**Hand-over after the visit: panel builder, clean gas**

The customer builds gas panels for process tools. They need a straight male connector that joins the O-ring ports of flow controllers, regulators and manifolds to 1/4 in metal gasket face seal lines. They'd take 20,000 a year.

**Port side, fixed**
- SAE J1926 light-duty port, 9/16-18 UNF, threaded 12.7 mm deep. Spotface 23 mm across; seal cone 12° to the axis, opening to 15.65 mm at the spotface.
- Fitters tighten to 29 to 33 N m, thread lubricated. If the connector comes out, its seal must come with it.

**Line side, fixed**
- 9/16-18 UNF-2A thread. Round sealing bead on a 7.85 mm circle, 0.4 mm proud of the outer face, crest radius 0.8 mm. Nothing over 12.2 mm across within 4.8 mm of the crest.
- Gasket 11.9 x 5.6 x 0.7 mm, in a clip-on retainer on some lines. The female nut reaches 12.7 mm back from our crest.
- The nut goes an eighth of a turn past finger-tight and can load the bead with 17 kN. This joint is opened at every service, with a new gasket each time.

**Targets**
- Crest no more than 27 mm above the port's spotface.
- Passage no narrower than the line's 4.6 mm bore.
- Room for a slim inch-size spanner, 6 mm thick, with the nut in place.
- High vacuum (10⁻⁶ mbar) to 250 bar at room temperature; -20 to +150 °C, including bake-out.
- Helium leak at the gasket joint no more than 1 x 10⁻⁸ standard cm³/s.
- Nitrogen, argon and helium, all dry. Passage at Ra 0.4 µm or finer, with no dead pockets and nothing that can flake into the gas.

**Our side**
We're a general precision metalworking firm: milling, welding, presses, sawing, turning, grinding and surface treatment, a clean room, and outside suppliers for castings, forgings, mouldings and standard parts.

**Design reasoning**

## Two joints, two different loads

The port joint is tightened once and then holds pressure. The gasket joint is remade at every service, and its bead must come through each time unmarked.

I design to 310 bar, nearly a quarter above the 250 asked.

- **Pressure on the port seal:** 31 MPa x π/4 x 15.65² = 6.0 kN, pushing the stud out.
- **Tightening:** with a lubricated nut factor of 0.12, 33 N m / (0.12 x 14.29 mm) = 19.2 kN of pull in the stud. With a dry factor of 0.2, 29 N m still gives 10.1 kN, so pressure doesn't lift the shoulder.
- **Nut:** 17 kN on a narrow ring of metal.

## One piece, with the stop at the port face

| Question | Option | Outcome |
| --- | --- | --- |
| Construction | Two ends welded together | Loses: a weld inside the gas passage, and heat that softens worked bar |
| | One solid body | Chosen: no joint between the two seals |
| Spanner size | 11/16 in | Loses: even a full 17.46 mm shoulder leaves 47 mm² outside the port's cone, 408 MPa at 19.2 kN, too near the yield of worked bar (450 MPa) |
| | 7/8 in | Loses: 25.7 mm over sharp corners, which can foul the edge of a sunk 23 mm spotface |
| | 3/4 in | Chosen: an 18.8 mm shoulder leaves 85 mm², 225 MPa |
| Passage | 4.6 mm right through | Loses: a fine bore over 33 mm long, seven diameters deep |
| | 7.1 mm right through | Loses: it cuts into the bead, whose inner foot is 5.1 mm across |
| | 7.1 mm stepping to 4.6 mm | Chosen: the narrow part is about 20 mm long |

The height follows from the nut. It reaches back 12.7 mm, and 3 mm more keeps it clear of the hexagon, so the face seal end is 15.7 mm long. The hexagon is 8.2 mm long. After its corners are chamfered, about 7.4 mm of each edge is left for the 6 mm spanner. The crest stands 23.9 mm above the port.

## A neck that holds the ring and carries the stud

The port takes an AS568-906 O-ring, 11.89 x 1.98 mm. A 12.22 mm neck stretches it by 2.8%. About 1 mm below the spotface the port's cone is 15.22 mm across, which leaves a gap of 1.50 mm for the cord: a squeeze of about 24%. The neck is 2.2 mm wide, and a 45° ramp leads up to the thread. The thread is 2.4 mm larger than the ring's bore, so the ring stays on when the stud comes out.

The shoulder lands metal to metal. That sets the squeeze and closes the gap into which pressure would push the rubber.

The neck is also the stud's weakest section: π/4 x (12.22² - 7.1²) = 78 mm². Tightening pulls it to 19.2 kN / 78 mm² = 247 MPa, and about 18 N m of twist, 56 MPa in shear, brings that to about 265. Annealed 316, at about 205 MPa, would yield. I therefore specify strain-hardened 316 bar with at least 450 MPa. Even with the full 77 MPa of pressure load added, the neck stays near 340.

The stud is 9.9 mm long, 2.8 short of the port's thread depth. About 5.8 mm of it is full thread. Its end has a 0.9 mm chamfer with a rounded edge, which leads it into the port.

## A bead that outlasts its gaskets

An eighth of a turn advances the nut 1.411 / 8 = 0.176 mm, half into each face of the gasket. A 0.8 mm crest sunk 0.088 mm touches over a band 0.73 mm wide, or 18 mm² around the circle. At 17 kN that is about 945 MPa, twice the bar's yield.

| Way to protect the crest | Outcome |
| --- | --- |
| Bare bar | Flattens |
| Hard plating | Loses: it can flake into the gas |
| Burnishing the crest | Chosen: hardens the same metal and smooths it |

The hard layer has to go deep. At 0.25 mm below the crest the bead is 1.43 mm wide, and the stress is still about 485 MPa. At 0.35 mm it is 2.4 mm wide and the stress is 17 kN / 56 mm², about 300 MPa, which the bar can bear. I ask for 300 HV through the bead's full 0.4 mm. I estimate that the contact band then starts to yield at about 1,050 MPa. That margin is thin and has to be proved.

A cove of R2.1 on each side widens the bead toward its base and lets one round insert cut face and bead in a single pass, with no tool seam. The face inside the bead is only 0.35 mm deep, which keeps the insert's shank off the crest. It also leaves 0.09 mm of flat between the cove and the bore's chamfer.

The nose is 11.7 mm across for its first 3 mm, then 12.2 mm up to the thread. A 0.3 mm chamfer leads the gasket's retainer on. Behind the thread, a 12.2 mm relief lets the threading tool run out before the hexagon.

## A passage that drains

The step lies 3.1 mm above the port face, inside the hexagon, where the wall is thickest. It is a cone at the angle of a 140° drill point, with a 0.15 mm chamfer into the narrow bore. There is no undercut to hold gas. Apart from the chamfered lip at the stud's end, the thinnest wall is 2.56 mm, at the neck. Its hoop stress at 310 bar is 31 x (12.22² + 7.1²) / (12.22² - 7.1²) = 63 MPa.

## Hexagon bar and two chuckings

| Piece | Material | Process | What it asks of the shape |
| --- | --- | --- | --- |
| Body | Stainless steel 316, strain-hardened | Turned from drawn hexagon bar, burnished, electropolished, passivated | Stock 19.05 mm flats, tool run-outs, stock drill and reamer sizes |
| O-ring | FKM rubber, 90 Shore A | Bought, AS568-906 | Standard neck, and a sleeve over the thread during fitting |

At 20,000 a year a forged blank is possible, but both threads, both seals and the passage would still need cutting. Drawn bar arrives with its flats finished and its strength already worked in. The price is swarf: more than half the bar is cut away.

The first chucking cuts stud, neck, shoulder and the whole passage, so they run true to one another. After parting off, a hexagon collet holds the body while the face seal end is cut. The bead comes last, and nothing bears on it afterwards. Electropolishing takes about 10 µm off each surface, so threads and bores are cut with room for it. Tumbling is ruled out because it would dent the bead.

FKM suits the dry gases and works from -26 to +205 °C.

## From clean room to panel

1. Clean and inspect the body.
2. Slide the O-ring over a thin sleeve that covers the stud's thread, and let it drop into the neck untwisted.
3. Cap the bead and bag the connector.
4. On site, torque the stud into the port.
5. Fit gasket, gland and nut, hold the hexagon, tighten the nut and test with helium.

## Verdict on each target

| Target | Verdict |
| --- | --- |
| Port fit, 33 N m | Met: about 265 MPa in the neck and 225 under the shoulder, against 450; about 160 MPa of shear in the stud's thread, against 260 |
| Seal comes out with the stud | Met: the ring's bore is 2.4 mm smaller than the thread |
| Face seal sizes | Met as drawn: 7.85 mm circle, 0.4 mm proud, R0.8 crest, 12.2 mm behind it. The general tolerance would let that reach 12.3 mm, so turning must hold 12.2 as the upper limit, and its 4.8 mm reach from the crest as the lower one. The retainer's hold is to be tested |
| 17 kN at every remake | To be tested: section a first article for hardness and depth, then repeat the joint. The thread bears 17 kN / 118 mm² = 144 MPa in shear and the nose 17 kN / 91 mm² = 187 MPa in compression |
| Crest within 27 mm | Met: 23.9 mm |
| Passage 4.6 mm | Met: 4.6 mm at its narrowest |
| 6 mm spanner with nut in place | Met: about 7.4 mm of flat at the corners, 3 mm clear of the nut |
| 250 bar | Met for the steel at 310 bar, tightening included: near 340 MPa in the neck against 450, and 25.2 kN / 121 mm² = 208 MPa of shear in the stud's thread against 260; the seals are to be tested |
| 10⁻⁶ mbar | To be tested: gas permeates the O-ring |
| -20 to +150 °C | Within the rubber's range, -26 to +205 °C, but sealing isn't shown: test the port joint at -20 °C after a bake-out at 150 °C |
| Leak 1 x 10⁻⁸ standard cm³/s | To be tested on samples |
| Ra 0.4 µm, no pockets, nothing to flake | Met as specified within the passage: Ra 0.25 µm, open cone, no coating; roughness to be checked on samples. Still open outside it: gas reaches the stud's thread as far as the O-ring, a dead pocket that also holds the fitters' lubricant. The customer must say whether that is allowed and with which lubricant; if it isn't, the port has to seal at the stud's end instead |
| 20,000 a year | To be tested: bar turning and a stock ring suit it, but the cycle time has to be proved |

Besides the pocket at the stud's thread, two weak spots remain. The ends are cut in separate chuckings, so the narrow bore must be checked for running true to the bead and nut thread within 0.05 mm. The 11.7 mm nose also gives a retainer made for 12.2 mm a looser hold, so each retainer type needs a trial fit.

design.py (build123d, millimetres) builds the pieces and their assembly, and ends with product, the parts list, where each made piece names the folder of its shop programs. Its other words: order: each copy with the way it comes from, and how far; yearly: how many are made in a year; spec: the ratings, loads, sizes and flows of such a product; tolerances: datums, sizes and fits that matter, by piece.

FILE: design.py
"""Male connector: 1/4 in metal gasket face seal to a 9/16-18 O-ring port."""
from math import cos, radians, sqrt, tan

from build123d import *


MATERIAL = "stainless steel 316"  # strain-hardened bar to ASTM A479, named without its temper
BAR_YIELD = 450
NUT_LOAD = 17000  # N on the bead at most, which is 945 MPa on the band that sinks into the gasket
BEAD_HV = 300  # at least, burnished through the bead's height: that band then starts to yield at about 1050 MPa
RATED_BAR, RANGE_C = 310, [-26, 205]  # the pressure holds at room temperature; the range is the rubber's
THREAD_D, PITCH = 14.29, 1.411  # 9/16-18 UNF-2A, ASME B1.1, at both ends
HEX_AF, HEX_L, HEX_EDGE_R = 19.05, 8.2, 0.3  # flats and edges stay as drawn
SHOULDER_D, HEX_CHAMFER_ANGLE = 18.8, 15
NECK_FILLET = 0.5
CORNER_R = 0.2  # at the foot of each ramp

# Port end: SAE J1926 light-duty stud, with the neck of AS4395
STUD_L, STUD_CHAMFER, STUD_EDGE_R = 9.9, 0.9, 0.5
NECK_D, NECK_L = 12.22, 2.2  # AS4395 allows a width of 2.11 to 2.49; under the O-ring
STUD_BORE, COUNTERSINK = 7.1, 0.5
STUD_BORE_DEPTH, DRILL_POINT = 13, 140  # the bore steps down inside the hexagon
RING_BORE, RING_CORD = 11.89, 1.98  # AS568-906, FKM 90 Shore A; the 12 degree cone of the user's port squeezes it by 21 to 25%

# Face seal end: 1/4 in metal gasket face seal, male; lengths of nose and collar count from the bead's crest
SEAL_L = 15.7
RELIEF_D, RELIEF_L = 12.2, 3.2
COLLAR_D, COLLAR_L = 12.2, 4.8
NOSE_D, NOSE_L = 11.7, 3  # stepped down from the standard 12.2 of the collar
NOSE_CHAMFER = 0.3  # leads the gasket's retainer on
BEAD_D, BEAD_H, BEAD_R = 7.85, 0.4, 0.8
BEAD_PROFILE = 0.02  # tolerance zone of the crest's form
COVE_R = 2.1  # a cove on each side buttresses the bead and lets one round insert cut it in one pass
BEAD_H_INSIDE = 0.35  # keeps that insert's shank off the crest
SEAL_BORE, BORE_CHAMFER = 4.6, 0.15  # chamfered at both ends
WETTED_RA = 0.25  # bead and whole passage, as electropolished

# Places along the axis, from the port shoulder
TIP = HEX_L + SEAL_L
SEAL_FACE, MOUTH = TIP - BEAD_H, TIP - BEAD_H_INSIDE
HEX_CORNERS = HEX_AF / cos(radians(30))
HEX_CHAMFER = (HEX_CORNERS - SHOULDER_D) / 2 * tan(radians(HEX_CHAMFER_ANGLE))
BORE_STEP = STUD_BORE_DEPTH - STUD_L
BORE_CONE = ((STUD_BORE - SEAL_BORE) / 2 - BORE_CHAMFER) / tan(radians(DRILL_POINT / 2))
AXIS_Z = HEX_AF / 2
ON_SHOULDER, ON_NECK = [0, (NECK_D + SHOULDER_D) / 4, 0], [-NECK_L / 2, NECK_D / 2, 0]  # datums A and B

# Turned outlines as (place, radius), each from its free end inward; ramps and chamfers are at 45 degrees
STUD = [
    (-STUD_L, THREAD_D / 2 - STUD_CHAMFER),
    (-STUD_L + STUD_CHAMFER, THREAD_D / 2),
    (-NECK_L - (THREAD_D - NECK_D) / 2, THREAD_D / 2),
    (-NECK_L, NECK_D / 2),
    (0, NECK_D / 2),
]
SEAL_END = [
    (SEAL_FACE, NOSE_D / 2 - NOSE_CHAMFER),
    (SEAL_FACE - NOSE_CHAMFER, NOSE_D / 2),
    (TIP - NOSE_L, NOSE_D / 2),
    (TIP - NOSE_L - (COLLAR_D - NOSE_D) / 2, COLLAR_D / 2),
    (TIP - COLLAR_L, COLLAR_D / 2),
    (TIP - COLLAR_L - (THREAD_D - COLLAR_D) / 2, THREAD_D / 2),
    (HEX_L + RELIEF_L + (THREAD_D - RELIEF_D) / 2, THREAD_D / 2),
    (HEX_L + RELIEF_L, RELIEF_D / 2),
    (HEX_L, RELIEF_D / 2),
]
# The bore, from the stud's end to the bead's; its step is bored at the angle of the drill's point
PASSAGE = [
    (-STUD_L, STUD_BORE / 2 + COUNTERSINK),
    (-STUD_L + COUNTERSINK, STUD_BORE / 2),
    (BORE_STEP, STUD_BORE / 2),
    (BORE_STEP + BORE_CONE, SEAL_BORE / 2 + BORE_CHAMFER),
    (BORE_STEP + BORE_CONE + BORE_CHAMFER, SEAL_BORE / 2),
    (MOUTH - BORE_CHAMFER, SEAL_BORE / 2),
    (MOUTH, SEAL_BORE / 2 + BORE_CHAMFER),
]


def cove(height, side):
    """Top and foot of the cove outside (1) or inside (-1) the bead, tangent to its crest and to the face."""
    width = side * sqrt(height * (2 * (BEAD_R + COVE_R) - height))
    return [(TIP - height * share, BEAD_D / 2 + width * share) for share in (BEAD_R / (BEAD_R + COVE_R), 1)]


OUTER_TOP, OUTER_FOOT = cove(BEAD_H, 1)
INNER_TOP, INNER_FOOT = cove(BEAD_H_INSIDE, -1)


def make_body():
    with BuildPart() as body:
        # Hexagon, its corners chamfered on both sides
        with BuildSketch(Plane.YZ) as hexagon:
            RegularPolygon(HEX_AF / 2, 6, major_radius=False)
            fillet(hexagon.vertices(), HEX_EDGE_R)
        extrude(amount=HEX_L)
        with BuildSketch():
            Polygon((0, 0), (HEX_L, 0), (HEX_L, SHOULDER_D / 2), (HEX_L - HEX_CHAMFER, HEX_CORNERS / 2),
                    (HEX_CHAMFER, HEX_CORNERS / 2), (0, SHOULDER_D / 2), align=None)
        revolve(axis=Axis.X, mode=Mode.INTERSECT)
        # Stud and face seal end, each filleted into its shoulder
        with BuildSketch() as stud:
            Polygon((-STUD_L, 0), *STUD, (0, 0), align=None)
            fillet(stud.vertices().sort_by_distance(STUD[0])[0], STUD_EDGE_R)
            fillet(stud.vertices().sort_by_distance(STUD[-2])[0], CORNER_R)
        revolve(axis=Axis.X)
        with BuildSketch() as seal_end:
            Polygon((SEAL_FACE, 0), *SEAL_END, (HEX_L, 0), align=None)
            fillet(seal_end.vertices().sort_by_distance(SEAL_END[-2])[0], CORNER_R)
        revolve(axis=Axis.X)
        on_shoulders = body.edges().filter_by(GeomType.CIRCLE).filter_by_position(Axis.X, -0.1, HEX_L + 0.1)
        fillet(on_shoulders.sort_by(SortBy.RADIUS)[:2], NECK_FILLET)
        # Sealing bead
        with BuildSketch():
            with BuildLine():
                RadiusArc(OUTER_FOOT, OUTER_TOP, -COVE_R)
                RadiusArc(OUTER_TOP, INNER_TOP, BEAD_R)
                RadiusArc(INNER_TOP, INNER_FOOT, -COVE_R)
                Polyline(INNER_FOOT, (MOUTH, 0), (SEAL_FACE, 0), OUTER_FOOT)
            make_face()
        revolve(axis=Axis.X)
        # Gas passage, wide at the port and narrow at the bead
        with BuildSketch():
            Polygon((-STUD_L, 0), *PASSAGE, (MOUTH, 0), align=None)
        revolve(axis=Axis.X, mode=Mode.SUBTRACT)
    return body.part


def make_o_ring():
    # Stretched 2.8% onto the neck; the cord thins by 0.02 but is drawn at its free size
    with BuildPart() as ring:
        Torus((NECK_D + RING_CORD) / 2, RING_CORD / 2)
    return ring.part


if __name__ == "__main__":
    assembly = Compound(children=[
        Location((0, 0, AXIS_Z)) * make_body(),  # Body-1
        Location((-RING_CORD / 2, 0, AXIS_Z), (0, 90, 0)) * make_o_ring(),  # O-ring-1
    ])

product = {
    "name": "Face seal male connector, 1/4 in to 9/16-18 O-ring port",
    "yearly": 20000,
    "pieces": {
        "Body": {"folder": "body", "material": MATERIAL, "finish": "stainless steel", "threads": [
            {"male": True, "d": THREAD_D, "pitch": PITCH, "from": [-STUD_L, 0, 0], "to": [-NECK_L, 0, 0]},
            {"male": True, "d": THREAD_D, "pitch": PITCH, "from": [TIP - COLLAR_L, 0, 0], "to": [HEX_L + RELIEF_L, 0, 0]}]},
        "O-ring": {"bought": f"ORING {RING_BORE}x{RING_CORD}", "material": "rubber FKM", "finish": "#5f4140 rubber"},
    },
    # The O-ring is stretched by a fifth over a sleeve on the thread, then closes into the neck
    "order": [{"put": ["Body-1"]}, {"put": ["O-ring-1"], "from": [-1, 0, 0], "travel": STUD_L + RING_CORD}],
    "tolerances": {"Body": {"general": "ISO 2768-fH", "datums": [ON_SHOULDER, ON_NECK], "features": [
        {"at": ON_NECK, "size": [-0.08, 0.05], "ra": 0.8},
        {"at": ON_SHOULDER, "place": 0.06, "ra": 0.8},  # square to the stud's thread within 0.13
        {"at": [SEAL_FACE, (OUTER_FOOT[1] + SEAL_END[0][1]) / 2, 0], "place": 0.1, "ra": WETTED_RA},  # face and bead
        {"at": [-NECK_L, 0, 0], "d": STUD_BORE, "size": "H10", "ra": WETTED_RA},  # with its countersink and cone
        # The narrow bore also runs true to the bead and the nut's thread within 0.05
        {"at": [TIP - NOSE_L, 0, 0], "d": SEAL_BORE, "size": "H10", "position": 0.1, "ra": WETTED_RA}]}},
    "spec": {
        "size": [STUD_L + TIP, HEX_CORNERS, HEX_AF], "grams": 40,
        "mates": [["Body-1", "face seal 1/4 male", [TIP, 0, AXIS_Z], [1, 0, 0]],
                  ["Body-1", "9/16-18 UNF stud, SAE J1926", [0, 0, AXIS_Z], [-1, 0, 0]]],
        "vacuum": ["Body-1", "O-ring-1"], "mbar": 1e-7, "bar": RATED_BAR,
        "bake_c": 150, "range_c": RANGE_C, "celsius": RANGE_C,
        "wetted": ["Body-1", "O-ring-1"], "meets": ["N2", "Ar", "He"],
        "flows": [{"of": "nitrogen", "bar": RATED_BAR, "bore": SEAL_BORE,
                   "in": [SEAL_FACE - 1, 0, AXIS_Z], "out": [1 - STUD_L, 0, AXIS_Z]}],
        "loads": [{"in": "Body-1", "bar": RATED_BAR},  # also 33 N m on the stud
                  {"on": "Body-1", "newtons": NUT_LOAD, "way": [-1, 0, 0], "at": [TIP, 0, AXIS_Z]}],
    },
}
